**Background**

Dye-house laboratories mix every trial dyeing from stock solutions. By hand this is slow and hard to repeat. An integrator that equips such laboratories needs an automatic dispenser that serves every stock bottle with a single pipette and doses by volume into beakers. It fits each machine into one customer's room, joins it to that customer's recipe computer, and adds whatever fencing the site needs. It wants a machine that it can service with standard spares.

**Goals**

- Serve 120 one-litre bottles (101 mm across, 225 mm high, rimmed neck 36 mm) and eight beakers (90 x 125 mm).
- Dose to ±0.01 ml, and draw at least 35 ml in one stroke.
- Travel between the furthest bottle and the beakers in 4 s.
- Stir every bottle where it stands, at 150 rpm or more.
- Keep each bottle covered except while it is drawn from.
- Rinse the pipette between stocks as high as it was wetted.
- Keep a 10-litre spill off the drives, with all the bottles in place.

**Constraints**

- Fifteen machines a year. A mid-priced product: cost matters, but dosing comes first.
- At most 3.0 m long, 1.45 m wide and 2.2 m high.
- At most 300 kg without glassware and solutions.
- Bottles are loaded by hand and stand 700 to 900 mm above the floor.
- 230 V single phase, 750 W. The site also gives air at 6 bar, mains water and a floor drain.
- Damp room, 10 to 35 °C, water-based dyes.
- Electrical equipment to EN 60204-1, with an emergency stop at each end.

## Design

**What the numbers ask**

A full bottle weighs about 1.6 kg, so the table carries 120 x 1.6 = 190 kg of stock. The longest trip, from the last row to the beakers, is 1,690 mm. At 500 mm/s with 2 m/s² ramps it takes 1.69/0.5 + 0.25 = 3.6 s. At 400 mm/s it would take 4.4 s, too slow.

**The bottles stand still, eight by fifteen**

A turntable is the first alternative. Five rings at 110 mm pitch would hold about 126 bottles within 1.45 m. But every dose would start and stop 190 kg of liquid and glass, and the stirrers would have to turn with it. A gantry moves only about 35 kg: 21 kg of bridge, 9 kg of carriage and 5 kg of head.

The limits then choose the field. Ten columns by twelve rows would make the machine 1.51 m wide, and six by twenty would make it 3.19 m long. Eight by fifteen fits both. The 110 mm pitch leaves 7 mm between the 103 mm pockets that locate the bottles.

**A table from slotted profile**

The frame is 45 mm aluminium profile, sawn, drilled and bolted. Welded steel tube with a 3 mm wall weighs 4.0 kg/m against 2.1 kg/m. Over 29 m that adds some 55 kg and uses up nearly all of the mass limit. It would also need its long faces machined after welding. Three portals are tied by five stringers, and a seventh foot stands under the middle stringer.

The deck is a stainless tray at 800 mm with 20 mm rims. No lead passes through it. It holds about 30 litres around the locator and beaker tray. Standing bottles displace 18 of these, which leaves 12.

**One side guides, the other only carries**

The pipette is 20 mm thick and enters a 29 mm mouth, so it has 4.5 mm all round. The bottle's pocket takes 1 mm of that. Precision profile rails over two metres would buy accuracy that nothing here uses. Four grooved rollers on 6 mm hardened ways do the job, and two eccentric studs take out the play.

Two full guides would have to lie parallel over their whole length. The far foot therefore runs on plain wheels on a flat steel track and floats 4 mm to each side. Its wheels are only 136 mm apart. A quick stop at 5 m/s² with the 14 kg of carriage and head at that end, 0.6 m up, gives 14 x 5 x 0.6 = 42 N m, or 310 N at a wheel that carries about 110 N. It would lift, so two counter rollers run under the track's overhang.

Driving the near side alone would leave the far end to follow through rollers 170 mm apart, and any give there would grow more than fivefold. Each side has its own AT5 belt, joined by a 12.7 mm cross shaft. Half of the 70 N of acceleration twists it by about 0.06 mm at the belt.

**What each axis needs and has**

- Bridge: 35 kg x 2 m/s² = 70 N. The 0.64 N m servo through 10:1 on 120 mm a turn gives 300 N.
- Carriage: 14 kg x 2 m/s² = 28 N. A 0.32 N m servo through 5:1 gives 75 N.
- Head: 49 N of weight. The same size of servo on a 10 mm ball screw gives 180 N. That screw runs back under the head's weight, so the motor has a spring brake.
- Plunger: 40 N against 150 N rated.

**A 16 mm bore sets the dose**

A 16 mm bore has an area of 201 mm², so 200 mm of stroke holds 40 ml and 0.01 ml is 0.05 mm. A 10 mm bore would resolve finer but needs 446 mm of stroke for 35 ml. Barrel and drive both grow by 246 mm, and the machine passes 2.4 m. A 25 mm bore in 2 mm glass would be 29 mm thick and jam in the bottle's mouth.

A hollow-shaft stepper turns the nut of a 2 mm ball screw, with 4,000 counts a turn. A crosshead on two rods keeps the screw from turning. The pipette's wetted parts are glass, 316 stainless, PTFE and FKM, and the adhesive that holds its tip is wetted too. The piston wears a thin PTFE cap, pressed on the glass by an O-ring.

**Lids, stirring and rinsing**

A fixed lid with a hole for a 20 mm pipette would never close. Each bottle therefore has a loose lid in a neck ring. A suction cup on the carriage lifts it 15 mm, and an air cylinder draws it back 55 mm, clear of the pipette.

One motor per bottle would mean 120 motors and their leads. Four belts instead weave past 30 magnet rotors each. The motor's 300 rpm on a 30 mm pulley gives 300 x 30/44 = 205 rpm.

The wash vessel stands behind the last row and fills to 145 mm. A litre stands about 143 mm high in its bottle, and the dipping pipette raises it to about 148 mm. The vessel must be filled before the pipette enters, which then raises the rinse to the overflow's lip at about 155 mm.

**What fifteen a year allows**

Blocks and most plates are milled, with the four roller seats of a plate bored in one set-up. Covers, panels and deck are cut by laser and bent on a brake, so they need no tools of their own. Rotors, neck rings and lids are the exception: 1,800 of each a year justify moulds. The snap lips of rotors and rings stay at 0.3 to 0.35 mm so that they strip off the core. Motors, belts, bearings, screws, valves and drives are bought.

**Cables, hoses and stopping**

Cables and hoses rise beside the deck from a drip loop and reach the carriage through two chains, with shelves that part them. Head and lid lifter plug into a box on the column, so the head can be exchanged without rewiring.

A stop button brakes the axes at once, vents the lid cylinders and shuts the water. After 0.2 s it takes the torque off all drives. The vacuum is fed separately, so a lifted lid stays on its cup.

**Building and opening it**

The order is portals and stringers, control box, stirrers, top frame, bridge feet and belts, then leg and beam. Column and head are built on the bench and hung on dowels. Deck, side panels and glassware come last. One set screw frees the pipette for a change of seal. The emptied deck slides out from under the cable gutter and bares the stirrer belts.

**Check against the brief**

- Bottles and beakers: met; every place lies within the travel, but the carriage's limit switch trips only 3 mm beyond the last column, and the bridge's 4 mm beyond the wash vessel, so both must be set with care.
- ±0.01 ml: to be tested by weighing. A bore 0.002 mm off shifts 40 ml by 0.01 ml, so each barrel must also be calibrated that way. One count is 0.0001 ml, but one degree changes 40 ml of water by about 0.008 ml, so full strokes need a steady temperature. From 20 to 35 °C the water swells by at least 15 x 0.008 = 0.12 ml, which thins the stock but leaves a dose by volume as it is. The glass bore and steel screw grow too, and would sweep 40 x 15 x 0.000018 = 0.011 ml more, a miss. The controller therefore corrects each stroke by a temperature sensor on the head plate, beside the raised screw, which the motor warms as well. A reading 5 degrees off leaves 40 x 5 x 0.000018 = 0.0036 ml; whether it stays that close to the screw when the motor is warm is to be tested.
- 35 ml: met, 40 ml.
- 4 s: met by calculation, 3.6 s.
- 150 rpm: 205 rpm at the rotors; the magnets' hold on the stir bars is to be tested.
- Covered bottles: met by the cycle; the cup's grip on wet lids is to be tested.
- Rinse height: met by about 7 mm if the vessel is filled first; carry-over is to be tested.
- Spill: met, about 12 litres against 10, with the table level.
- Size: met, 2.64 x 1.29 x 1.97 m within 3.0 x 1.45 x 2.2 m, with the head's cables at 2.0 m.
- Mass: estimated at 235 kg, to be weighed.
- Loading height: met, 800 mm, between 700 and 900.
- 750 W: to be tested. The two supplies can give 750 W, and their losses would come on top if both were ever full; the drives' current limits must keep the whole draw under 750 W.
- 10 to 35 °C: the plastic locator grows 2.7 mm more than its bars from 20 to 35 °C, and its slots allow 4.5 mm. The rest is to be tested.
- Damp room: not shown. The control box has open vents and no fan, so condensation and heat in it must be worked out, or it must be sealed and cooled.
- EN 60204-1: stop buttons at both ends are met; conformity is to be tested.
- Standard spares: met for screws, bearings and timing belts, but the lid slide's cylinder is made to order; the integrator must be asked whether to stock it.
- Cost: not costed; parts and hours must be priced.

Some weak spots stay open. Nothing fences the bridge, which can push with 900 N, so the integrator must guard it. A quick stop from full speed needs 25 mm, but the bridge's limit switches trip 16 mm before the rubber, and the carriage's 22 mm. The bridge still meets it at 0.3 m/s, with 35 x 0.3²/2 = 1.6 J. Both axes' buffers must be shown to take what is left, or both axes be held to 0.4 m/s near their ends. The deck is estimated to sag 1.6 mm in its front span; a drain sits there.

design.py (build123d, millimetres) builds the pieces and their assembly, and ends with product, the parts list, where each made piece names the folder of its shop programs. Its other words: bodies: what moves as one, the first standing still; joins: how the copies of a body hold; joints: a tree, each at 0 in the pose drawn; loose: taken away before the rest moves; stops: copies that meet at the end of a range; couples: gears, screws, belts and cables; cables: drawn only; order: each copy with the way it comes from, and how far; show: about six seconds of the product at work; slings: cloth or cord fast to two bodies; yearly: how many are made in a year; spec: the ratings, loads, sizes and flows of such a product; turn: leaves its place by turning; drives: what moves each axis; tools: tool points with their payload; unit: two parts of one bought reducer or screw. Part 1 of 6:

FILE: design.py
"""Single-pipette laboratory dispenser for 120 stock bottles: table, gantry, dosing head and lid lifter."""

import math
from contextlib import contextmanager
from functools import cache, partial
from itertools import accumulate

from build123d import *


# ---------------------------------------------------------------- sizes
# x runs along the bridge toward the near leg, y along the table away from the beakers.

# Sheet stock
LIGHT, THIN, PANEL, SHEET, STOUT, PLATE, THICK = 0.91, 1.21, 1.52, 1.9, 3.04, 4.76, 6.35
EDGE_BREAK = 0.2  # on cut edges that a hand meets, where the piece is too long for the tumbler

# Slotted profile, 45 series with 10 mm slots
P = 45
HALF = P / 2
SLOT, LIP, SLOT_DEPTH, CORE = 10, 4.5, 13.5, 6.8

# Bottle field
PITCH, COLUMNS, ROWS = 110, 8, 15
BOTTLE_D, BOTTLE_H, NECK_D, GLASS = 101, 225, 36, 2.5
RING_D, RING_H, RING_LIP, RING_PLAY = 40, 22, 2, 0.8  # a blown neck strays by 0.4
RIM_H, RING_BARB = 15.8, 0.35  # a bead in the ring's mouth snaps under the neck's rim
LID_D, LID_T = 58, 3
BEAKER_D, BEAKER_H, BEAKER_Y = 90, 125, -150
TRAY_L, TRAY_W, TRAY_H = 930, 130, 30
TRAY_PLAY, TRAY_STOP_D, TRAY_STOP_H = 2, 20, 26  # the tray lies between the deck's rims, the locator and two stops
TRAY_STOP_Y = BEAKER_Y - TRAY_W / 2 - TRAY_PLAY - TRAY_STOP_D / 2
LOCATOR_T, POCKET_D = 10, 103
LOCATOR_SLOT, WIDE_WASHER = (9.5, 7), (5.3, 15, 1)  # the sheet grows along its slots, under the screws' washers
COLUMN_X = [(i - (COLUMNS - 1) / 2) * PITCH for i in range(COLUMNS)]
ROW_Y = [j * PITCH for j in range(ROWS)]
FIELD = [(x, y) for x in COLUMN_X for y in ROW_Y]

# Table
DECK_Z, TOP_Z = 800, 870  # heights above the floor
FRONT_Y, REAR_Y = -497, 2000
FAR_X, NEAR_X = -533.5, 565  # middles of the two side members
FRAME_L, FRAME_Y = REAR_Y - FRONT_Y, (FRONT_Y + REAR_Y) / 2
MEMBER_Z = TOP_Z - HALF
POST_X = (FAR_X, NEAR_X + HALF)
POST_Y = (FRONT_Y + HALF, 880, REAR_Y - HALF)
POST_Z = 60  # levelling feet
POST_L = TOP_Z - P - POST_Z
BEARER_L, BEARER_X = POST_X[1] - POST_X[0] - P, sum(POST_X) / 2
CROSS_L = NEAR_X - P - FAR_X - HALF
PANEL_Z, PANEL_H, PANEL_EDGE = 450, 680, 11
PANEL_SCREW_Z = (PANEL_Z - 305, PANEL_Z + 305)
END_SCREW_Z = (PANEL_Z - 320, PANEL_Z + 200)
FASCIA_Z, FASCIA_H = 808.5, 33
BUTTON_X, BUTTON_Z, GLAND_Z = (380, 460), 620, 300  # buttons of an end panel; its earth stud and cable gland stand under them

# Stirrers and wash station under and behind the bottles
BAR_W, BAR_H = 15.875, 22.225
STIR_Z = DECK_Z - PANEL - BAR_H
DECK_Y0, DECK_Y1, DECK_W, DECK_RIM = -400, 1720, TRAY_L + 7, 20  # its rims hold 30 litres
DECK_Y, DECK_L = (DECK_Y0 + DECK_Y1) / 2, DECK_Y1 - DECK_Y0
DECK_SEAM = ROW_Y[6] + PITCH / 2  # it is folded in two lengths that are butt-welded under the locator
BAR_X = [k * 2 * PITCH for k in range(-2, 3)]
BAR_SCREW_Y, LOCATOR_SCREW_Y = (-385, 275, 1045, 1595), (55, 1485)
BAR_HOLE, BAR_BORE, BAR_BORE_H = 5.8, 10, 8.5  # ISO 273 coarse, in a DIN 974 counterbore: the screws float over the bar's length
BEARER_Z = (190, STIR_Z - THICK - P - HALF)
CENTRE_POST_Y, CENTRE_POST_L = POST_Y[1] - P, BEARER_Z[1] + HALF - POST_Z  # it stands under the middle stringer
SHELF_X, SHELF_Z = (-220, 220), BEARER_Z[0] + HALF + P
ROTOR_D, ROTOR_H, ROTOR_LIFT, MAGNET_R, STIR_PULLEY_D = 44, 20, 0.8, 12.5, 30
SPINDLE_Z, SPINDLE_BEARING, ROTOR_BARB = 4.5, (6, 15, 5), 0.3  # a 696 bearing in the belt's middle plane, and the lip that snaps under it
STIR_MOTOR = [((a + b) / 2, -PITCH) for a, b in zip(COLUMN_X[::2], COLUMN_X[1::2])]
STIR_MOTOR_HOLES = [(x, y) for x in (-9.9, 9.9) for y in (-9.9, 9.9)]
WASH_AT, WASH_D, WASH_H, WASH_STEM = (-370, ROW_Y[-1] + 90), 50, 205, 16
LEVEL_Z, OVERFLOW_Z, INLET_Z = 145, 160, 192  # the rinse stands higher than a full bottle, and the inlet 25 above the overflow
LEVEL_FLAT, LEVEL_FLAT_H, LEVEL_SEAL_T, LEVEL_L = WASH_D / 2 - 1.2, 16, 1, 20  # the level switch and its bonded seal M8 bear on a flat
FOOT_RING, FOOT_GROOVE = (30, 2.5), (3.3, 1.9)  # the O-ring in the vessel's foot is squeezed 24 %
OUTLET_AT, OUTLET_D, OUTLET_L = [(PITCH, PITCH / 2), (PITCH, 1660)], 16.3, 16  # a drain where the deck sinks most in each span: 1.6 and 0.3 under full bottles
OUTLET_THREAD = (12, 10.5)  # M12 x 1 for its hose fitting, and how deep
RUNNEL_X, RUNNEL_Y, RUNNEL_W, RUNNEL_H = [x for x, _ in STIR_MOTOR], [y + PITCH / 2 for y in ROW_Y[1:-2:2]], 19.05, 3  # they open every pocket of the locator to the drains
RISER_X, RISER_Y, DRIP = 494, -134, 50  # the gantry's cables and hoses rise beside the deck, from a drip loop

# Roller guide of bridge and carriage: u along it, v across, w off the profile's face
GUIDE_W, GUIDE_H, WAY_D, WAY_V, WAY_W, GUIDE_PITCH = 64, 16, 6, 31, 9, 150
WAY_SEAT, GUIDE_STOCK = 6.35, 0.5  # the seat is milled, and open to the side; the way is bonded on its floor
ROLLER_V, ECCENTRIC = 45, 0.5
RIDE, SLIDE_W, SLIDE_T = 18, 116, 24  # the roller plates' height off the profile, width and thickness
BUFFER, BRIDGE_BUFFER, SWITCH_L = 15, 25, 30
X_SWITCH_GAP, Y_SWITCH_GAP = 14, 8  # a limit switch trips at 30, and stands further behind its buffer's tip than the buffer gives
CLAMP_L, CLAMP_T = 60, 9
CLAMP_HOLES = [(u, v) for u in (-15, 15) for v in (-11.5, 11.5)]

# AT5 belts and their end blocks
TOOTH, TOOTH_H, BELT_LAND, BELT_BACK = 5, 1.2, 0.6, 0.9
TEETH, Z_TEETH, BELT_W, STAGE_W = 24, 16, 16, 10
PULLEY_W = -2
IDLER_L, IDLER_SLOT, DRIVE_L, CORNER_T, AXLE_V = 45, 30, 60, 10, 16.5
FAR_BELT_X, DROP = -590, 52.5  # cross shaft and far belt lie this much lower than the near belt: the centres of a belt 225 long
DRIVE_POCKET, DRIVE_BEVEL = 53, 25
X_DRIVE_Y, X_DRIVE_Z, X_CENTRES = REAR_Y + CORNER_T + DRIVE_L / 2, TOP_Z + PULLEY_W, 2570
HUB, STUB = BELT_W / 2 + 6, 78  # from a pulley's middle to its pin, and to the inner end of its stub
PIN_D, PIN_L, COUPLING_D, COUPLING_L, COUPLING_SCREWS = 4, 24, 32, 45, [(10, z) for z in (-16.5, -6, 6, 16.5)]
X_STAGE_X, GEARBOX_X, GEARBOX_BOLT_U = NEAR_X - STUB + 8 + HUB, 435, (-44, 44)
GEARBOX_HOLES = [(a, b) for a in (-22, 22) for b in (-22, 22)]
GEARBOX_POST_Z, GEARBOX_ARM_Z, SHIELD_X, SHIELD_Z = (785, 809), (774, 821), (468, 519), 900  # the gearbox plate reaches to the post, and closes the stage guard
CORNER_TIE_X = FAR_X + P  # each corner plate is bolted to its cross member too
STAGE_SCREW_V, STAGE_SCREW_W = 37, (-17, 17)  # the stage guard's screws in the drive block
SMALL_FLANGE = [(a, b) for a in (-16.26, 16.26) for b in (-16.26, 16.26)]  # 40 mm servo flange, bolt circle 46
CROSS_SHAFT_D, CROSS_SHAFT_X = 12.7, (FAR_BELT_X + STUB, GEARBOX_X - 56)
SHAFT_GUARD_X, SHAFT_GUARD_Z, SHAFT_GUARD_SCREW_X = (FAR_BELT_X + P + 1, GEARBOX_X - 33), (792, 862), (-440, 300)
SHAFT_GUARD_SPACER, SHAFT_GUARD_H = 60, 50.5
TROUGH_W, TROUGH_Z, TROUGH_H, TROUGH_L, TROUGH_SCREW_Y = 64, 791, (48, 66), FRAME_L / 2 - 1, (-585, -195, 195, 585)  # round the far belt, in two lengths
BELT_COVER_SPACER, BELT_COVER_GAP = 25, 0.5  # over the near belt, from each stop block to its end block

# Bridge
X_RANGE, Y_RANGE, Z_RANGE, P_RANGE = (-630, 1320), (-646, 190), (-285, 2), (0, 200)
BEAM_Y, BEAM_Z = 460, 1285  # front face and middle height
BEAM_X0, BEAM_X1 = FAR_X + HALF, 584
BEAM_L, BEAM_X = BEAM_X1 - BEAM_X0, (BEAM_X0 + BEAM_X1) / 2
LEG_Y, LEG_Z = BEAM_Y + HALF, TOP_Z + RIDE + SLIDE_T
LEG_L = BEAM_Z - P - LEG_Z
FOOT_L, FOOT_ROLLER_U, FOOT_NOTCH, OIL_U = 215, 85, 12, (-60, 0, 60)
FOOT_CLAMP_U = 55  # the belt clamp lies under the rear bracket, clear of the leg
SKIRT_U, SKIRT_H = (-70, 70), 17
BRACKET, BRACKET_W, BRACKET_T, BRACKET_HOLES = 86, 78, 8, (30, 65)
GUSSET_L, GUSSET_H, GUSSET_W, GUSSET_T, GUSSET_WEB = 125, 90, 42, 8, 6
GUSSET_ALONG, GUSSET_DOWN, GUSSET_SWITCH = (45, 95), (25, 50), 72
TIE_AT, TIE_HOLES = (NEAR_X - HALF, BEAM_Z - HALF), (0, -45, -85)
X_GUIDE_Y0, X_GUIDE_Y1 = LEG_Y - FOOT_L / 2 + X_RANGE[0] - BRIDGE_BUFFER, LEG_Y + FOOT_L / 2 + X_RANGE[1] + BRIDGE_BUFFER
X_GUIDE_L, X_GUIDE_Y = X_GUIDE_Y1 - X_GUIDE_Y0, (X_GUIDE_Y0 + X_GUIDE_Y1) / 2
STOP_L, STOP_V, STOP_W = 20, 34, 30
TRACK_W, TRACK_T, TRACK_L, TRACK_Y, TRACK_PITCH = 44.45, 5, 2170, 805, 150  # the far side's track and foot
TRACK_OUT = 13.5  # the track overhangs its member, and two counter rollers run under it
WHEEL_D, WHEEL_W, WHEEL_X, WHEEL_Y, WHEEL_PIN_L = 30, 15, -17, 68, 45  # the wheels run beside the track's screws
WHEEL_Z = TOP_Z + TRACK_T + WHEEL_D / 2
COUNTER_D, COUNTER_W, COUNTER_STUD, COUNTER_Y = 16, 11, 16, 75  # cam follower KR16; half of its stud is plain
COUNTER_Z, KEEPER_X, KEEPER_T, KEEPER_SCREWS = TOP_Z - COUNTER_D / 2 - 0.1, -40, 10, [(y, -8) for y in (-11, 11)]  # the far foot floats 4 to each side
BELT_COVERS = [  # each one's ends, and its screws in the member's inner top slot
    ((FRONT_Y - CORNER_T, X_GUIDE_Y0 - STOP_L), (-480, -350)), ((X_GUIDE_Y1 + STOP_L, REAR_Y + CORNER_T), (1969, 1997))]

# Carriage drive under the grey cover
Y_DRIVE, Y_CENTRES = (627.5, BEAM_Y - PULLEY_W), 1160
STAGE_CENTRES, STAGE_ANGLE, STAGE_Z, STAGE_NOTCH = 110, 112.5, 1322.5, 14
Y_MOTOR = (Y_DRIVE[0] + STAGE_CENTRES * math.cos(math.radians(STAGE_ANGLE)), Y_DRIVE[1] + STAGE_CENTRES * math.sin(math.radians(STAGE_ANGLE)))
UPRIGHT_T, CHEEK_Z, Y_PLATE_Z, Y_PLATE_T = 21, 1253, 1297, 10
PILLAR_X, PILLAR_Y, PILLAR_HOLES = 7, (-34, 34), (-8, 8)
Y_COVER_X, Y_COVER_Y, Y_COVER_Z, Y_COVER_SCREW_X = (BEAM_X1 + UPRIGHT_T, 652), (BEAM_Y - P, 620), BEAM_Z + P + 2, (615, 638)
PULLEY_GUARD_X, PULLEY_GUARD_Y, PULLEY_GUARD_SCREW_Y = Y_MOTOR[0] - 27, BEAM_Y + P + 4, (525, 600)  # the cover's inner wall
BUFFER_AT, SWITCH_AT = (-22, 30), (25, 35)  # on the end blocks: below the beam's middle, ahead of its face

# Cable chains: pitch, links, radius, height, width, upper run, its level part, the upper end's drop
X_CHAIN = (35, 55, 75, 30, 60, 680, 220, 35)
Y_CHAIN = (30, 41, 98, 24, 40, 337, 60, 34)
TIER, SHELF_OFF = 4.2, 0.6  # a shelf in each chain parts cables from hoses: how far they and it lie off the pitch line
GUTTER_X, GUTTER_W, GUTTER_Z, GUTTER_H = NEAR_X - P - 40, 80, 826, 40
GUTTER_L, GUTTER_Y, GUTTER_SCREW_Y = 988, (-70, 919), (110, 780)  # two lengths, where each begins, and its screws
X_CHAIN_AT = (NEAR_X - SLIDE_W / 2 - 4 - X_CHAIN[4] / 2, 1160, GUTTER_Z + THIN + X_CHAIN[3] / 2 + X_CHAIN[2])  # it passes the near foot by 4
X_CHAIN_TOP = X_CHAIN_AT[2] + X_CHAIN[2] - X_CHAIN[7] + X_CHAIN[3] / 2
Y_CHAIN_AT = (-127, LEG_Y, BEAM_Z + P + THIN + Y_CHAIN[3] / 2 + Y_CHAIN[2])
ARM_Z = Y_CHAIN_AT[2] + Y_CHAIN[2] - Y_CHAIN[7] - Y_CHAIN[3] / 2 - STOUT
CHANNEL_X, CHANNEL_H, CHANNEL_SCREW_X, HOOD_SCREW_X = (-515, 583), 30, -495, 574
DUCT_X, DUCT_W, DUCT_Y, DUCT_Z, DUCT_SIDE = NEAR_X - P + 35, 70, 647, (985, 1360), 25
HANGER_SCREW_Z, DUCT_SCREW_Z, DUCT_SCREW_Y = (1000, 1028), (1000, 1025), 637
DUCT_WAY_X, DUCT_WAY_Z, DUCT_WAY = (559, 549), (1013, 1346), (48, 20)  # where the cables enter the duct and leave it
TRAY_WAY_X, TRAY_WAY = 545, (56, 20)
CHAIN_EXIT, SHELF_WAY_Y, SHELF_WAY = 1, 531, (53, 30)  # they leave the long chain at its second link
HANGER_WAY_Y, HANGER_WAY_L = 560, 90  # and pass the hanger behind the leg

# Carriage and column
HEAD_X = 220
CARRIAGE_L, CARRIAGE_ROLLER_U = 140, 55
COLUMN_W, COLUMN_WALL, COLUMN_BACK = 84, 6, 8
COLUMN_Y0, COLUMN_Y1, COLUMN_Z0, COLUMN_Z1 = 366, BEAM_Y - RIDE - SLIDE_T, 1218, 1734
COLUMN_FLOOR, COLUMN_IN = COLUMN_Y1 - COLUMN_BACK, COLUMN_W - 2 * COLUMN_WALL
END_SEAT, END_SEAT_R, END_PLAY = 0.5, 8, 0.16  # the end blocks' seats are milled this deep into walls and floor, in one set-up with the rail's groove
END_SEAT_W = COLUMN_IN + 2 * END_SEAT  # each block is END_PLAY narrower, which is more than both widths scatter
COLUMN_BOLTS, COLUMN_DOWELS = [(u, v) for u in (-27, 27) for v in (-30, 30)], [(-27, -46), (27, 46)]
DOWEL_D, DOWEL_L, DOWEL_IN = 6, 16, 9  # dowels locate column, head and head base
STOP_PAD, CHANNEL_STOP_L = 12, 40
Y_STOP_X = HEAD_X + Y_RANGE[1] + CLAMP_L / 2 + STOP_PAD + CHANNEL_STOP_L / 2
END_H, END_SCREW_Y, END_SCREW_Z_IN = 22, (378, 402), 11
SCREW_Y, Z_LEAD, Z_CENTRES, Z_STAGE_Z = 380, 10, 147.5, 1764
RAIL_Z0, RAIL_Z1, RAIL_PITCH, RAIL_W, RAIL_H = COLUMN_Z0 + END_H, COLUMN_Z1 - END_H, 40, 15, 16
RAIL_Y, RAIL_GROOVE = COLUMN_FLOOR + 1, (-RAIL_W / 2, RAIL_W / 2 + 0.5)  # the rail lies against one edge of a groove
RAIL_HOLES = [(RAIL_Z0 + RAIL_Z1) / 2 + (k - 5.5) * RAIL_PITCH for k in range(12)]
SADDLE_Z0, SADDLE_Z1, SADDLE_W, BLOCK_Z = 1540, 1695, 70, (1570, 1630)
BLOCK_HOLES = [(a, b) for a in (-12.5, 12.5) for b in (-12.5, 12.5)]
NUT_HOLES = [(a, b) for a in (-13.86, 13.86) for b in (-8, 8)]
NUT_SLOT_W, NUT_SUNK = 41, 10  # the ball nut's flange lies flush in the saddle, which leaves the top buffer its stroke
Z_BUFFER_X = 27
Z_PLATE_T, Z_PLATE_HOLES = 8, [(-19, 8), (19, 8), (-10, 23), (10, 23)]
Z_COVER_W, Z_COVER_Y, Z_COVER_Z, Z_COVER_H = 66, (361, 560), 1777, 42
ADAPTER_L = 48
Z_SWITCH_AT, Z_MAGNET_AT = (402, 1652), (388, 1675)
JUNCTION_AT, JUNCTION, JUNCTION_SCREWS = (181, 1692), (98, 64, 36), [(8, -16), (24, 16)]  # on the column's back
PLUGS = {  # name: its sockets along the junction box's underside (-1) or top (1), thread, body, length, grams, what is bought. No kind fits another's socket
    "Trunk plug": ([(-35, -1)], 16, 20, 55, 28, "12 pins, 60 V 3 A"),
    "Signal plug": ([(-11, -1)], 12, 15, 45, 16, "A-coded, 8 pins, 30 V 2 A"),
    "Motor plug": ([(-39, 1)], 12, 15, 45, 18, "T-coded for power, 4 pins, 63 V 12 A"),
    "Encoder plug": ([(-22, 1)], 8, 12.5, 40, 6, "6 pins, 30 V 1.5 A"),
    "Lead plug": ([(10, -1), (25, -1), (40, -1), (-6, 1)], 8, 12.5, 40, 6, "4 pins, 30 V 3 A"),
}
ARM_SCREWS = [(u, v) for u in (-27, 27) for v in (45, 85)]
TUBE_D, TUBE_WALL, TUBE_R, TUBE_X, TUBE_Y, TUBE_Z = 17.462, 1.5, 27, 247, (465, 640), (1514, 1185)
HOLDER_Y, HOLDER_SLOT_Z, HOLDER_SLOT = 480, 29, (22, 13)

# Dosing head
TIP_Y, TIP_Z = 330, 1108
HEAD_W, HEAD_Y0, HEAD_Y1, HEAD_T, HEAD_Z0, HEAD_Z1 = 82, 309, 357, 8, 1460, 1967
HEAD_BACK = HEAD_Y1 - HEAD_T - TIP_Y
GUARD_T, BASE_H = 2, 66
SHELF_W, SHELF_FRONT = HEAD_W - 2 * GUARD_T, HEAD_Y0 + GUARD_T - TIP_Y
MOTOR_SHELF, ROD_SHELF, TOP_SHELF = (1577, 14), (1681, 10), (1957, 10)  # underside, thickness
SHELF_SCREW_X, GUARD_SCREW_Y = (-32, 32), -6
BASE_BOLTS, BASE_DOWELS = [(-29, 8), (15, 8), (15, 44)], [(-31, 56), (31, 10)]
HEAD_BOLTS, HEAD_DOWELS = [(u, v) for u in (-28, 28) for v in (1555, 1660)], [(-28, 1569), (28, 1646)]
P_MOTOR_HOLES = [(a, b) for a in (-13, 13) for b in (-13, 13)]  # NEMA 14
ROD_D, ROD_X, CROSSHEAD_H, P_LEAD = 8, (-20, 20), 28, 2
CROSSHEAD_Z = sum(ROD_SHELF)
STRIP_X, STRIP_Z, STRIP_SCREW_Z, RIB_T = -9, (1740, 1954), (1748, 1795, 1905), 6.35
LEAD_WAYS = ((-32.5, -6), (-23.5, 12))  # through the rod shelf and the top shelf
CLIP_X, CLIP_Z, CLIP_REACH = -21.5, (1790, 1905), 12  # two clips keep the leads beside the crosshead's path
SENSOR_AT = (-23, 1768)  # the temperature sensor, beside the screw as it stands when the pipette is full
BARREL_D, BORE, BARREL_Z0, BARREL_Z1, SPIGOT_L = 20, 16, 1159, 1417, 30
SOCKET_D, SOCKET_L, CAP_WAY, COLLAR_D, VENT_Z = 20.5, 12, BORE + 0.03, 26, -18
TICK_Z, TICK_PITCH = 1170, 10  # 2 ml a tick
PISTON_Z, PLUNGER_Z = 1168, (1196, 1355)
PISTON_D, GROOVE_D, GROOVE_Z = 13.5, 11.2, 7
SEAL_H, SEAL_BORE, SEAL_LIP, SEAL_LIP_H, SEAL_SLIT = 18, 13.7, 13, 3, (2.38, 8)
SEAL_MOUTH, SEAL_LEAD_ANGLE, SEAL_BLEND = 14.8, 20, 1  # lead-ins to ISO 3601-2, wider than the O-ring on its piston
LIP_LEAD, BORE_LEAD = [(SEAL_MOUTH - d) / 2 / math.tan(math.radians(SEAL_LEAD_ANGLE)) for d in (SEAL_LIP, SEAL_BORE)]
BORE_MOUTH_Z = SEAL_H - SEAL_SLIT[1] - 0.2  # the ring passes the slits' floors freely, and is squeezed only under them
PLUNGER_D, PLUNGER_FLATS = 9.525, 8
PLUNGER_WAY = 11  # the rod rises freely through head base and bush, with no step between them

# Lid lifter
LIFTER_X, LIFTER_W, LIFTER_Z = 272, 56, 1110
LID_POST_Z, LID_POST_SCREW_X = (1178, BEAM_Z - SLIDE_W / 2), (232, 256)
HANGER_Y, HANGER_Z, HANGER_T, HANGER_SLOT_X, HANGER_SCREW = 370, 1160, 16, (-17, 17), 1198
SLIDE_Y, SLIDE_L, PUSH_Y, PUSH_T, LIFTER_ROD_X = 434, 105, 366, 10, (-18, 18)  # the cylinder's cushion stops the push plate 3 before the block
PUSH_W = LIFTER_W - 2  # the push plate runs clear of the side plate
AIR_PORT_R, AIR_PORT_Z, THROTTLE_L = 11, (-8, -107), 22  # a flow control in each port sets the speed
SIDE_Y, SIDE_Z = (378, 460), (1078, 1176)
SIDE_HOLES = [(395, 1168), (450, 1168), (450, LIFTER_Z - 9.5), (450, LIFTER_Z + 9.5)]
EJECTOR_AT, EJECTOR_HOLES = (265, 398), (-16, 16)
HANGER_L = 126  # it passes in front of the near gusset's web
ARM_HOLES, CUP_HOLES = (-9, 9), [(-9, 9), (9, -9)]
LID_RANGE, CUP_RANGE = (0, 55), (-20, 0)  # the cup meets a lid 5 before the end of its stroke
CUP_Z, CUP_ARM_Z = 1045, LIFTER_Z - 12 - STOUT

# Control box and valves in the base
BOX, BOX_H, BOX_Y, BOX_SPACER = 600, 170, 450, 12
BOX_BOLTS = [(x, y) for x in SHELF_X for y in (-275, 275)]
BOX_SCREWS = [(side, y) for side in (-1, 1) for y in (-200, 200)]
BOX_FLOOR, VALVE_FLOOR = SHELF_Z + LIGHT + BOX_SPACER + PLATE, SHELF_Z + THICK
MODULES = {  # name: place on the plate, length, width, height, grams, what is bought
    "Drive supply": ((-130, 200), 225, 124, 41, 1250, "enclosed power supply 230 V to 48 V, 12.5 A, 600 W"),
    "Control supply": ((-130, 80), 159, 97, 30, 480, "enclosed power supply 230 V to 24 V, 6.5 A, 150 W"),
    "Motion controller": ((-130, -22), 150, 90, 60, 450, "four-axis motion controller 24 V 8 W, 16 inputs, one analogue input, 8 outputs"),
    "Line filter": ((-7, -200), 85, 54, 40, 250, "line filter 230 V 6 A"),
    "Brake chopper": ((150, 255), 100, 35, 60, 300, "brake chopper for a 48 V bus, with resistor 100 W"),
    "X servo drive": ((150, 200), 150, 35, 97, 550, "servo drive 48 V, 6 A, 18 A peak, safe torque off"),
    "Y servo drive": ((150, 140), 150, 35, 97, 520, "servo drive 48 V, 3 A, 10 A peak, safe torque off"),
    "Z servo drive": ((150, 80), 150, 35, 97, 520, "servo drive 48 V, 3 A, 10 A peak, brake output, safe torque off"),
    "Stepper drive": ((150, 20), 118, 34, 75, 280, "closed-loop stepper drive 48 V, 2 A, safe torque off"),
    "Earth block": ((150, -240), 60, 50, 30, 90, "earth terminal block, ten ways, 2.5 mm2"),
}
DIN_X, DIN_Y, DIN_W, DIN_H, DIN_SCREW_Y = -130, (-250, -70), 35, 7.5, (-235, -85)  # top-hat rail to EN 60715
RAILED = {  # name: places along the rail, length, width, height, grams, what is bought
    "Safety relay": ((-92,), 100, 23, 110, 190, "two-channel safety relay 24 V 2 W for DIN rail, with manual reset, feedback loop, and contacts that open at once and after 0.2 s"),
    "Contactor": ((-129, -177), 78, 45, 86, 480, "contactor 230 V 9 A for DIN rail, coil 24 V, with mirror contact"),
    "Breaker": ((-220,), 85, 36, 70, 240, "two-pole residual current breaker with overcurrent trip for DIN rail, 230 V 6 A, 30 mA"),
    "Rail clamp": ((-76, -242.5), 45, 8, 30, 12, "end clamp for DIN rail 35"),
}
BOARD_AT, BOARD_L, BOARD_W, BOARD_T, BOARD_SPACER = (150, -120), 100, 160, 1.6, 8
BOARD_HOLES = [(x, y) for x in (5 - BOARD_L / 2, BOARD_L / 2 - 5) for y in (5 - BOARD_W / 2, 0, BOARD_W / 2 - 5)]
BOARD_EDGE, INPUT_Y = BOARD_L / 2 - 8, (-45, 22)  # the terminals' row; supply and bus
CHANNEL_Y = [15 * k for k in (-4, -3, -2, -1, 1, 2, 3)]  # the outputs: four stirrers, and the water, lift and drain valves
ENTRY_L, ENTRY_Z = 540, 104
EARTH_AT, LID_EARTH_AT, VALVE_EARTH_X = (0, -262), (120, -255), 180
FRAME_EARTH_Y, SIDE_EARTH_AT, DECK_EARTH_AT = 100, (60, 300), (330, 1690)  # on a stringer, inside each side panel, and under the deck
SWITCH_BOX, SWITCH_GLAND_X, SWITCH_GLAND_IN = (64, 64, 70), (-15, 15), 48  # the main switch's enclosure
VALVE_Y, VALVE_BOLTS, HOSE_Z = 1400, [(x, y) for x in SHELF_X for y in (-55, 55)], 140
VALVES = {  # name: x on the plate, length, width, height, grams, what is bought
    "Water valve": (-150, 66, 44, 40, 520, "water solenoid valve 2/2 with flow limiter 1 l/min and check valve, G1/4, 24 V 8 W, stainless"),
    "Drain valve": (-100, 56, 36, 30, 310, "drain water solenoid valve 2/2, direct-acting, normally open, G1/4, 24 V 8 W, stainless"),
    "Air regulator": (-50, 60, 40, 90, 380, "air filter regulator 6 bar with pressure switch"),
    "Dump valve": (5, 70, 28, 30, 200, "air soft-start and dump valve 3/2, spring return, vented when off, G1/8, 24 V 3 W"),
    "Slide valve": (50, 70, 22, 30, 120, "air solenoid valve 5/2, bistable, G1/8, 24 V 3 W"),
    "Lift valve": (90, 70, 22, 30, 110, "air solenoid valve 3/2, G1/8, 24 V 3 W"),
    "Vacuum valve": (130, 70, 22, 30, 120, "air solenoid valve 3/2, bistable, G1/8, 24 V 3 W"),
}

# Screws: coarse pitch, clearance hole, cap head, key
THREAD = {3: (0.5, 3.4, 5.5, 2.5), 4: (0.7, 4.5, 7, 3), 5: (0.8, 5.5, 8.5, 4), 6: (1, 6.6, 10, 5), 8: (1.25, 9, 13, 6)}
LEAD_IN, UNDER, M7 = 0.5, 0.03, 0.01  # chamfer of a seat; how much smaller it is reamed for a rod or pin, and bored for a bearing
PRESS, BOND = 0.04, 0.15  # a bush's oversize, and the room for adhesive


# ---------------------------------------------------------------- features
WAYS = {"+X": (1, 0, 0), "-X": (-1, 0, 0), "+Y": (0, 1, 0), "-Y": (0, -1, 0), "+Z": (0, 0, 1), "-Z": (0, 0, -1)}
UP, DOWN = (Align.CENTER, Align.CENTER, Align.MIN), (Align.CENTER, Align.CENTER, Align.MAX)
CUT = Mode.SUBTRACT


def at(x=0, y=0, z=0, up="+Z", along=None):
    """A place whose z axis points the way up, and whose x axis the way along."""
    return Plane((x, y, z), WAYS[along or ("+Y" if up[1] == "X" else "+X")], WAYS[up]).location


def slab(x0, x1, y0, y1, z0, z1, mode=Mode.ADD):
    with Locations(((x0 + x1) / 2, (y0 + y1) / 2, (z0 + z1) / 2)):
        Box(abs(x1 - x0), abs(y1 - y0), abs(z1 - z0), mode=mode)


def boss(places, d, height):
    with Locations(*places):
        Cylinder(d / 2, height, align=UP)


def drill(places, d, depth):
    with Locations(*places):
        Cylinder(d / 2, depth, align=DOWN, mode=CUT)


def sink(places, d, mouth):
    """A 90 degree cone that opens a hole to its mouth."""
    with Locations(*places):
        Cone(d / 2, mouth / 2, (mouth - d) / 2, align=DOWN, mode=CUT)


def seat(places, d, depth):
    """A bore for a bearing, pin or spigot, with its lead-in."""
    drill(places, d, depth)
    sink(places, d, d + 2 * LEAD_IN)


def dowel_seat(places):
    """Blind and reamed tight; the drill runs on under it."""
    seat(places, DOWEL_D - UNDER, DOWEL_IN)
    drill(places, DOWEL_D - 0.2, DOWEL_IN + 2)


def clear(places, m, depth):
    drill(places, THREAD[m][1], depth)


def counterbore(places, m, depth, head):
    clear(places, m, depth)
    drill(places, THREAD[m][2] + 1, head)


def countersink(places, m, depth):
    clear(places, m, depth)
    sink(places, THREAD[m][1], 2.24 * m + 0.1)


def tap(places, m, depth, pitch=None):
    """A blind thread; its core hole runs on for three pitches."""
    pitch = pitch or THREAD[m][0]
    drill(places, m, depth)
    drill(places, m - pitch, depth + 3 * pitch)


def pocket(places, length, width, depth, r):
    for place in places:
        with BuildSketch(Plane(place)) as outline:
            SlotOverall(length, width) if r == width / 2 else RectangleRounded(length, width, r)
        extrude(outline.sketch, amount=-depth, mode=CUT)


def prism(plane, points, amount, mode=Mode.ADD):
    with BuildSketch(plane) as outline:
        Polygon(*points, align=None)
    extrude(outline.sketch, amount=amount, dir=plane.z_dir, mode=mode)


def turned(*points, mode=Mode.ADD):
    """Revolves an outline of (diameter, z) about the z axis."""
    with BuildSketch(Plane.XZ) as outline:
        Polygon(*[(d / 2, z) for d, z in points], align=None)
    revolve(outline.sketch, Axis.Z, mode=mode)


def hexagon(place, across, height, mode=Mode.ADD):
    with BuildSketch(Plane(place)) as outline:
        RegularPolygon(across / 2, 6, major_radius=False)
    extrude(outline.sketch, amount=height, mode=mode)


def flat(d, z0, z1):
    """A flat on the +x side of a shaft, for a set screw."""
    slab(d / 2 - 0.5, d, -d, d, z0, z1, CUT)


def spanner_flats(across, z0, z1):
    for side in (-1, 1):
        slab(side * across / 2, side * across, -across, across, z0, z1, CUT)


def pan(x0, x1, y0, y1, t, left=0, right=0, front=0, rear=0, way=1):
    """Folded sheet by its outer sizes: a floor at z = 0 and walls of these heights, bent up (way 1) or down, inner radius t."""
    a, b, c, d = x0 + 2 * t * bool(left), x1 - 2 * t * bool(right), y0 + 2 * t * bool(front), y1 - 2 * t * bool(rear)
    slab(a, b, c, d, 0, way * t)
    for height, start, out, run in ((left, (a, c), "-X", (0, d - c)), (right, (b, c), "+X", (0, d - c)), (front, (a, c), "-Y", (b - a, 0)), (rear, (a, d), "+Y", (b - a, 0))):
        if height:
            with BuildSketch(Plane(start, WAYS[out], Vector(WAYS[out]).cross(Vector(0, 0, way)))) as wall:
                with BuildLine():
                    RadiusArc((0, 0), (2 * t, 2 * t), -2 * t)
                    Polyline((2 * t, 2 * t), (2 * t, height), (t, height), (t, 2 * t))
                    RadiusArc((t, 2 * t), (0, t), t)
                    Line((0, t), (0, 0))
                make_face()
            extrude(wall.sketch, amount=Vector(run).length, dir=Vector(run).normalized())


def break_edges(sheet, t, size):
    """Chamfers both sides of a sheet's cut outline, before it has holes. Where two walls meet, the break stops short of their bends."""
    if not size:
        return
    across = lambda edge: math.isclose(edge.length, t, abs_tol=0.001)
    cut = [face for face in sheet.faces() if any(map(across, face.edges()))]
    bent = [face for face in cut if face.edges().filter_by(GeomType.CIRCLE)]
    corners = [face for face in bent if any(face != other and face.distance_to(other) < 0.001 for other in bent)]
    chamfer([edge for face in cut if face not in corners for edge in face.edges() if not across(edge)], size)
    for edge in (edge for face in corners for edge in face.edges().filter_by(Axis.Z) if not across(edge)):
        with Locations(edge.center()):
            Box(size * 2 ** 0.5, size * 2 ** 0.5, edge.length, rotation=(0, 0, 45), mode=CUT)


def break_ends(bar, size, saw=Plane.XY):
    """Chamfers both sawn ends of a bar or profile."""
    if size:
        chamfer(bar.faces().filter_by(saw).edges(), size)


def spaced(length, pitch, margin=25):
    """Even places about the middle of a length."""
    count = int((length - 2 * margin) // pitch) + 1
    return [(k - (count - 1) / 2) * pitch for k in range(count)]


# ---------------------------------------------------------------- profiles
def profile_section(wide=False):
    """45 x 45, or 90 x 45 with a middle cell through which a belt returns."""
    centres = (-HALF, HALF) if wide else (0,)
    half_slot = [(HALF + 1, SLOT / 2), (HALF - LIP, SLOT / 2), (HALF - LIP, 11.5), (13, 11.5), (HALF - SLOT_DEPTH, 7.5)]
    with BuildSketch() as section:
        RectangleRounded(P * len(centres), P, 3)
        for x in centres:
            for angle in (0, 90, 180, 270):
                if x * math.cos(math.radians(angle)) > -1:
                    with Locations(Location((x, 0), angle)):
                        Polygon(*[(a, -b) for a, b in half_slot], *half_slot[::-1], align=None, mode=CUT)
            with Locations((x, 0)):
                Circle(CORE / 2, mode=CUT)
            with Locations(*[(x + a, b) for a in (-17, 17) for b in (-17, 17) if a * x >= 0]):
                RectangleRounded(8, 8, 1.5, mode=CUT)
        if wide:
            cell = [(9.5, -20), (9.5, -12), (15, -6.5), (15, 6.5), (9.5, 12), (9.5, 20)]
            Polygon(*cell, *[(-a, -b) for a, b in cell], align=None, mode=CUT)
    return section.sketch


def bolt_way(places):
    """A bolt across a profile: its head passes the lips and bears on the slot's floor."""
    clear(places, 8, P)
    drill(places, 14, LIP + 1)


def end_threads(length, centres=(0,), depth=24):
    drill([at(x, 0, z, up) for x in centres for z, up in ((0, "-Z"), (length, "+Z"))], 8, depth)


def make_post(edge_break=EDGE_BREAK):
    with BuildPart() as post:
        extrude(profile_section(), POST_L)
        break_ends(post, edge_break)
        end_threads(POST_L, depth=36)
        bolt_way([at(HALF, 0, z - POST_Z, "+X") for z in BEARER_Z])
    return post.part


def make_centre_post(edge_break=EDGE_BREAK):
    with BuildPart() as post:
        extrude(profile_section(), CENTRE_POST_L)
        break_ends(post, edge_break)
        drill([at(up="-Z")], 8, 36)
        bolt_way([at(HALF, 0, z - POST_Z, "+X") for z in BEARER_Z])
    return post.part


def make_bearer():
    with BuildPart() as bearer:
        extrude(profile_section(), BEARER_L)
        end_threads(BEARER_L)
    return bearer.part


def make_stringer():
    with BuildPart() as stringer:
        extrude(profile_section(), FRAME_L)
        bolt_way([at(0, HALF, y - FRONT_Y, "+Y") for y in POST_Y])
    return stringer.part


def make_far_member():
    with BuildPart() as member:
        add(make_stringer())
        end_threads(FRAME_L, depth=16.5)
    return member.part


def make_near_member():
    with BuildPart() as member:
        extrude(profile_section(wide=True), FRAME_L + 2 * CORNER_T)
        end_threads(FRAME_L + 2 * CORNER_T, (-HALF, HALF))
        bolt_way([at(-HALF, HALF, y - FRONT_Y + CORNER_T, "+Y") for y in POST_Y])
    return member.part


def make_cross_member():
    with BuildPart() as member:
        extrude(profile_section(), CROSS_L)
    return member.part


def make_leg():
    with BuildPart() as leg:
        extrude(profile_section(wide=True), LEG_L)
        end_threads(LEG_L, (-HALF, HALF))
    return leg.part


def make_beam():
    with BuildPart() as beam:
        extrude(profile_section(wide=True), BEAM_L)
        end_threads(BEAM_L, (-HALF, HALF))
    return beam.part


def guide_section(stock=0):
    """The guide's body, with a channel for the belt and a seat for a steel way in each edge. It is extruded with stock on edges and seats."""
    with BuildSketch() as section:
        Rectangle(GUIDE_W + 2 * stock, GUIDE_H, align=(Align.CENTER, Align.MIN))
        with Locations((0, GUIDE_H)):
            RectangleRounded(32, 16, 1, mode=CUT)
        with Locations(*[(side * (WAY_V - WAY_D / 2 + WAY_SEAT), WAY_W) for side in (-1, 1)]):
            SlotCenterToCenter(WAY_SEAT, WAY_SEAT - 2 * stock, mode=CUT)
    return section.sketch


def guide_holes(length):
    return [(u, v) for u in spaced(length, GUIDE_PITCH, 15) for v in (-HALF, HALF)]


def guide(length):
    with BuildPart() as body:
        extrude(Plane.YZ * guide_section(), length / 2, both=True)
        countersink([at(u, v, GUIDE_H) for u, v in guide_holes(length)], 4, GUIDE_H)
    return body.part


def make_x_guide():
    return guide(X_GUIDE_L)


def make_y_guide():
    with BuildPart() as body:
        add(guide(BEAM_L))
        drill([at(Y_STOP_X - BEAM_X + u, 0, 8) for u in (-10, 10)], 4, 8)
    return body.part


def make_channel_stop():  # with its rubber pad it ends the carriage's travel before the lid lifter meets the leg
    with BuildPart() as stop:
        slab(-CHANNEL_STOP_L / 2, CHANNEL_STOP_L / 2, -14, 14, 0, 6)
        countersink([at(u, 0, 6) for u in (-10, 10)], 4, 6)
    return stop.part


def make_track(edge_break=EDGE_BREAK):
    with BuildPart() as track:
        slab(-TRACK_L / 2, TRACK_L / 2, -TRACK_W / 2, TRACK_W / 2, 0, TRACK_T)
        break_ends(track, edge_break, Plane.YZ)
        countersink([at(u, -TRACK_OUT, TRACK_T) for u in spaced(TRACK_L, TRACK_PITCH)], 5, TRACK_T)
    return track.part


def make_deck_bar():
    with BuildPart() as bar:
        slab(-BAR_W / 2, BAR_W / 2, -DECK_L / 2, DECK_L / 2, 0, BAR_H)
        places = [at(0, y - DECK_Y, BAR_H) for y in BAR_SCREW_Y]
        drill(places, BAR_HOLE, BAR_H)
        drill(places, BAR_BORE, BAR_BORE_H)
        drill([at(0, y - DECK_Y, BAR_H) for y in (TRAY_STOP_Y, *LOCATOR_SCREW_Y)], 5, BAR_H)
    return bar.part


# ---------------------------------------------------------------- table
LOCATOR_SCREWS = [(x, y) for x in BAR_X[1:-1] for y in LOCATOR_SCREW_Y]
LOCATOR_Y = (BEAKER_Y + TRAY_W / 2 + TRAY_PLAY, ROW_Y[-1] + 62)
TRAY_STOPS = [(x, TRAY_STOP_Y) for x in BAR_X[::4]]


def make_stirrer_plate():
    with BuildPart() as plate:
        slab(BAR_X[0] - 10, BAR_X[-1] + 10, DECK_Y0, BAR_SCREW_Y[-1] + 15, -THICK, 0)
        drill([at(x, y) for x, y in FIELD], 5, THICK)
        drill([at(x, y) for x in BAR_X[1::2] for y in BAR_SCREW_Y], 5, THICK)
        clear([at(x, y) for x in BAR_X[::2] for y in BAR_SCREW_Y], 5, THICK)
        drill([at(x, y) for x, y in STIR_MOTOR], 20.2, THICK)
        countersink([at(x + a, y + b) for x, y in STIR_MOTOR for a, b in STIR_MOTOR_HOLES], 3, THICK)
        drill([at(x, y + PITCH / 2) for x, _ in STIR_MOTOR for y in ROW_Y[:-1]], 90, THICK)  # to save weight
        pocket([at(x, -265) for x, _ in STIR_MOTOR], 170, 210, THICK, 20)
    return plate.part


def make_deck(edge_break=EDGE_BREAK):  # the rear length of a tray; its corners are welded up, and drawn as they leave the brake
    with BuildPart() as deck:
        pan(-DECK_W / 2, DECK_W / 2, DECK_SEAM, DECK_Y1, PANEL, left=DECK_RIM, right=DECK_RIM, rear=DECK_RIM)
        break_edges(deck, PANEL, edge_break)
        clear([at(x, y, PANEL) for x, y in LOCATOR_SCREWS if y > DECK_SEAM], 5, PANEL)
        drill([at(*WASH_AT, PANEL), at(*OUTLET_AT[1], PANEL)], 16.5, PANEL)
    return deck.part


def make_front_deck(edge_break=EDGE_BREAK):  # its corners are welded up too
    with BuildPart() as deck:
        pan(-DECK_W / 2, DECK_W / 2, DECK_Y0, DECK_SEAM, PANEL, left=DECK_RIM, right=DECK_RIM, front=DECK_RIM)
        break_edges(deck, PANEL, edge_break)
        clear([at(x, y, PANEL) for x, y in LOCATOR_SCREWS + TRAY_STOPS if y < DECK_SEAM], 5, PANEL)
        drill([at(*OUTLET_AT[0], PANEL)], 16.5, PANEL)
    return deck.part


def make_deck_outlet():
    """Its neck is TIG-welded into the deck from above, and ground flush."""
    with BuildPart() as outlet:
        turned((11, 0), (OUTLET_D, 0), (OUTLET_D, -PANEL), (19, -PANEL), (19, -OUTLET_L), (11, -OUTLET_L))
        drill([at(z=-OUTLET_L, up="-Z")], *OUTLET_THREAD)
    return outlet.part


def make_tray_stop():
    with BuildPart() as stop:
        turned((0, 0), (TRAY_STOP_D, 0), (TRAY_STOP_D, TRAY_STOP_H - 8), (TRAY_STOP_D - 6, TRAY_STOP_H), (0, TRAY_STOP_H))
        counterbore([at(z=TRAY_STOP_H)], 5, TRAY_STOP_H, 6)
    return stop.part


def runnels():
    """Under the locator: from where to where each runs."""
    front, rear = LOCATOR_Y
    return [((x, front - RUNNEL_W), (x, rear + RUNNEL_W)) for x in RUNNEL_X] + [((RUNNEL_X[0], y), (RUNNEL_X[-1], y)) for y in RUNNEL_Y]


def make_locator():
    with BuildPart() as locator:
        slab(BAR_X[0] - 10, BAR_X[-1] + 10, *LOCATOR_Y, 0, LOCATOR_T)
        for (x0, y0), (x1, y1) in runnels():
            slab(x0 - RUNNEL_W / 2 * (x0 == x1), x1 + RUNNEL_W / 2 * (x0 == x1), y0 - RUNNEL_W / 2 * (y0 == y1), y1 + RUNNEL_W / 2 * (y0 == y1), 0, RUNNEL_H, CUT)
        drill([at(x, y, LOCATOR_T) for x, y in FIELD], POCKET_D, LOCATOR_T)
        drill([at(x, y + PITCH / 2, LOCATOR_T) for x in RUNNEL_X for y in ROW_Y[:-1]], 36, LOCATOR_T)  # the runnels are rinsed through these
        pocket([at(x, y, LOCATOR_T, along="+Y") for x, y in LOCATOR_SCREWS], *LOCATOR_SLOT, LOCATOR_T, LOCATOR_SLOT[1] / 2)  # room for the sheet to grow
    return locator.part


def make_beaker_tray(edge_break=EDGE_BREAK):  # its corners are welded up; they are drawn as they leave the brake
    with BuildPart() as tray:
        pan(-TRAY_L / 2, TRAY_L / 2, -TRAY_W / 2, TRAY_W / 2, THIN, *[TRAY_H] * 4)
        break_edges(tray, THIN, edge_break)
    return tray.part


def make_beaker_rack(edge_break=EDGE_BREAK):
    with BuildPart() as rack:
        pan(3 - TRAY_L / 2, TRAY_L / 2 - 3, 3 - TRAY_W / 2, TRAY_W / 2 - 3, THIN, front=TRAY_H - 4, rear=TRAY_H - 4, way=-1)
        break_edges(rack, THIN, edge_break)
        drill([at(x) for x in COLUMN_X], BEAKER_D + 2, THIN)
    return rack.part


def make_side_panel(edge_break=EDGE_BREAK):
    with BuildPart() as panel:
        pan(-FRAME_L / 2, FRAME_L / 2, -PANEL_H / 2, PANEL_H / 2, LIGHT, rear=PANEL_EDGE)
        break_edges(panel, LIGHT, edge_break)
        clear([at(y - FRAME_Y, z - PANEL_Z, LIGHT) for y in POST_Y for z in PANEL_SCREW_Z], 5, LIGHT)
    return panel.part


def make_fascia(edge_break=EDGE_BREAK):
    with BuildPart() as fascia:
        slab(-FRAME_L / 2, FRAME_L / 2, -FASCIA_H / 2, FASCIA_H / 2, 0, LIGHT)
        break_edges(fascia, LIGHT, edge_break)
        clear([at(y - FRAME_Y, 0, LIGHT) for y in POST_Y], 5, LIGHT)
    return fascia.part


def make_front_panel(edge_break=EDGE_BREAK):
    with BuildPart() as panel:
        pan(-BEARER_L / 2 - P, BEARER_L / 2 + P, -PANEL_H / 2, PANEL_H / 2 - 20, THIN, front=PANEL_EDGE, rear=PANEL_EDGE)
        break_edges(panel, THIN, edge_break)
        clear([at(x - BEARER_X, z - PANEL_Z, THIN) for x in POST_X for z in END_SCREW_Z], 5, THIN)
        drill([at(x, BUTTON_Z - PANEL_Z, THIN) for x in BUTTON_X], 22.3, THIN)
        clear([at(BUTTON_X[0], GLAND_Z - PANEL_Z, THIN)], 4, THIN)
        drill([at(BUTTON_X[1], GLAND_Z - PANEL_Z, THIN)], 16.3, THIN)
    return panel.part


def make_rear_panel(edge_break=EDGE_BREAK):
    with BuildPart() as panel:
        add(make_front_panel(edge_break))
        for name, d in (("Water valve", 20.3), ("Drain valve", 16.3), ("Air regulator", 16.3)):
            drill([at(BEARER_X - VALVES[name][0], HOSE_Z - PANEL_Z, THIN)], d, THIN)
    return panel.part

def make_rotor():
    """Pressed down on its bearing as far as the shoulder, where a lip snaps under the outer ring; a key reaches the spindle through its middle."""
    _, d, width = SPINDLE_BEARING
    low, lip = SPINDLE_Z - ROTOR_LIFT, d - 2 * ROTOR_BARB
    with BuildPart() as rotor:
        turned((ROTOR_D + 6, 0), (ROTOR_D + 5.9, 2), (ROTOR_D + 0.2, 2), (ROTOR_D - 0.2, ROTOR_H), (d - 1.3, ROTOR_H), (d - 1.6, low + width), (d - 0.08, low + width), (d - 0.08, low),
               (lip, low - 0.2), (lip, low - 0.7), (d + 0.6, low - 2.7), (d + 4.2, low - 2.7), (d + 4.5, ROTOR_H - 2.5), (ROTOR_D - 5.2, ROTOR_H - 2.5), (ROTOR_D - 4.8, 0))
        with Locations(*[(x, 0, ROTOR_H - 1) for x in (-MAGNET_R, MAGNET_R)]):
            Cone(5.4, 5.5, 6.5, align=DOWN)
        drill([at(x, 0, ROTOR_H) for x in (-MAGNET_R, MAGNET_R)], 8 + BOND, 5)
    return rotor.part


def make_stirrer_pulley():
    with BuildPart() as pulley:
        turned((8, 0), (STIR_PULLEY_D + 6, 0), (STIR_PULLEY_D + 6, 1.5), (STIR_PULLEY_D, 1.5), (STIR_PULLEY_D, 18.5), (STIR_PULLEY_D - 1, 19), (8, 19))
        drill([at(STIR_PULLEY_D / 2, 0, 14.5, "+X")], 4, STIR_PULLEY_D / 2)
    return pulley.part


def wash_vessel_blank():
    with BuildPart() as blank:
        turned((8, -WASH_STEM), (14, -WASH_STEM), (16, 1 - WASH_STEM), (16, -3), (13.5, -3), (13.5, 0), (WASH_D, 0), (WASH_D, WASH_H - 1), (WASH_D - 2, WASH_H),
               (40, WASH_H), (40, 8), (8, 8))
        tap([at(z=-WASH_STEM, up="-Z")], 10, 9, 1)
    return blank.part


def make_wash_vessel():
    middle, (width, depth) = sum(FOOT_RING), FOOT_GROOVE
    with BuildPart() as vessel:
        add(wash_vessel_blank())
        turned((middle - width, 0), (middle + width, 0), (middle + width, depth), (middle - width, depth), mode=CUT)
        slab(LEVEL_FLAT, WASH_D, -WASH_D, WASH_D, LEVEL_Z - LEVEL_FLAT_H / 2, LEVEL_Z + LEVEL_FLAT_H / 2, CUT)
        drill([at(WASH_D / 2, 0, INLET_Z, "+X")], 6, 10)
        drill([at(WASH_D / 2, 0, LEVEL_Z, "+X")], 8, 10)
        drill([at(0, WASH_D / 2, OVERFLOW_Z, "+Y")], 12, 10)
    return vessel.part


def make_neck_ring():
    """Its bead has a lead-in of 16 degrees and a return of 30, and is stripped off the mould's core."""
    mouth, bore, bead = RING_LIP - RING_H, NECK_D + RING_PLAY, NECK_D - 2 * RING_BARB
    with BuildPart() as ring:
        turned((RING_D + 0.5, mouth), (RING_D, RING_LIP), (29.2, RING_LIP), (29, 0), (bore - 0.2, 0), (bore + 0.3, 0.9 - RIM_H), (bead, -0.6 - RIM_H), (bead + 0.1, -1.2 - RIM_H), (bore + 0.3, mouth))
    return ring.part


def make_lid():
    with BuildPart() as lid:
        turned((0, LID_T), (LID_D - 2, LID_T), (LID_D, 2), (LID_D + 0.1, 0), (28.6, 0), (28.2, -6), (27, -8), (24.4, -8), (24, 0), (0, 0))
    return lid.part


def make_control_box():
    with BuildPart() as box:
        pan(-BOX / 2, BOX / 2, -BOX / 2, BOX / 2, LIGHT, *[BOX_H] * 4)
        clear([at(x, y, LIGHT) for x, y in BOX_BOLTS], 6, LIGHT)
        drill([at(side * BOX / 2, y, BOX_H - 8, "+X" if side > 0 else "-X") for side, y in BOX_SCREWS], 2.2, LIGHT)
        pocket([at(BOX / 2, 0, ENTRY_Z, "+X")], ENTRY_L, 24, LIGHT, 12)
        pocket([at(x, side * BOX / 2, 70, "+Y" if side > 0 else "-Y", "+Z") for side in (-1, 1) for x in spaced(400, 20)], 70, 5, LIGHT, 2.5)
    return box.part


def make_box_lid():
    with BuildPart() as lid:
        pan(-BOX / 2 - LIGHT, BOX / 2 + LIGHT, -BOX / 2 - 2 * LIGHT, BOX / 2 + 2 * LIGHT, LIGHT, *[22] * 4, way=-1)
        drill([at(side * (BOX / 2 + LIGHT), y, -8 - 2 * LIGHT, "+X" if side > 0 else "-X") for side, y in BOX_SCREWS], 3.4, LIGHT)
        clear([at(*LID_EARTH_AT)], 4, LIGHT)
    return lid.part


def ears(length):
    return (-length / 2 - 7, length / 2 + 7)


def make_mounting_plate():
    with BuildPart() as plate:
        slab(10 - BOX / 2, BOX / 2 - 10, 10 - BOX / 2, BOX / 2 - 10, -PLATE, 0)
        clear([at(x, y) for x, y in BOX_BOLTS], 6, PLATE)
        drill([at(x + u, y) for (x, y), length, *_ in MODULES.values() for u in ears(length)] + [at(DIN_X, y) for y in DIN_SCREW_Y] + [at(*EARTH_AT)], 4, PLATE)
        drill([at(BOARD_AT[0] + x, BOARD_AT[1] + y) for x, y in BOARD_HOLES], 3, PLATE)
    return plate.part


def make_valve_plate(edge_break=EDGE_BREAK):
    with BuildPart() as plate:
        slab(SHELF_X[0] - 20, SHELF_X[1] + 20, -70, 70, 0, THICK)
        break_edges(plate, THICK, edge_break)
        clear([at(x, y, THICK) for x, y in VALVE_BOLTS], 6, THICK)
        seat([at(x, u, 0, "-Z") for x, length, *_ in VALVES.values() for u in ears(length)] + [at(VALVE_EARTH_X, 0, 0, "-Z")], 4, THICK)
    return plate.part


def make_switch_board():  # switches the stirrers and valves
    with BuildPart() as board:
        slab(-BOARD_L / 2, BOARD_L / 2, -BOARD_W / 2, BOARD_W / 2, 0, BOARD_T)
        drill([at(x, y, BOARD_T) for x, y in BOARD_HOLES], 3.2, BOARD_T)
    return board.part


# ---------------------------------------------------------------- belt ends
def make_idler_block():
    """x points away from the profile's end, z off its face. The far leg hangs on the one on the beam."""
    with BuildPart() as block:
        slab(0, IDLER_L, -P, P, -P, P)
        outer = partial(at, IDLER_L, up="+X")
        pocket([outer(0, PULLEY_W)], 24, 45, IDLER_L, 6)
        pocket([outer(0, PULLEY_W)], 54, 10.2, IDLER_SLOT, 5.1)
        clear([outer(v, -HALF) for v in (-HALF, HALF)], 8, IDLER_L)
        counterbore([at(HALF, -P, HALF, "-Y")], 8, 2 * P, 2 * P - 12)
        tap([at(0, *BUFFER_AT, "-X")], 4, 11)
        drill([at(0, *SWITCH_AT, "-X")], 8, 12)
        drill([outer(*SWITCH_AT)], 8.5, IDLER_L - 12)
    return block.part


def make_idler_cover():
    with BuildPart() as cover:
        slab(-P, P, -P, 24, 0, PLATE)
        clear([at(v, -HALF, PLATE) for v in (-HALF, HALF)], 8, PLATE)
        clear([at(v, PULLEY_W, PLATE) for v in (-AXLE_V, AXLE_V)], 5, PLATE)
        pocket([at(0, PULLEY_W, PLATE)], 21.5, 36, PLATE, 2)  # lets the idler come back 12 as the belt is tensioned
    return cover.part


def make_idler_axle():
    with BuildPart() as axle:
        turned((0, -21), (8.98, -21), (9.98, -20.5), (9.98, 20.5), (8.98, 21), (0, 21))
        drill([at(5, 0, v, "+X") for v in (-AXLE_V, AXLE_V)], 5, 10)
    return axle.part
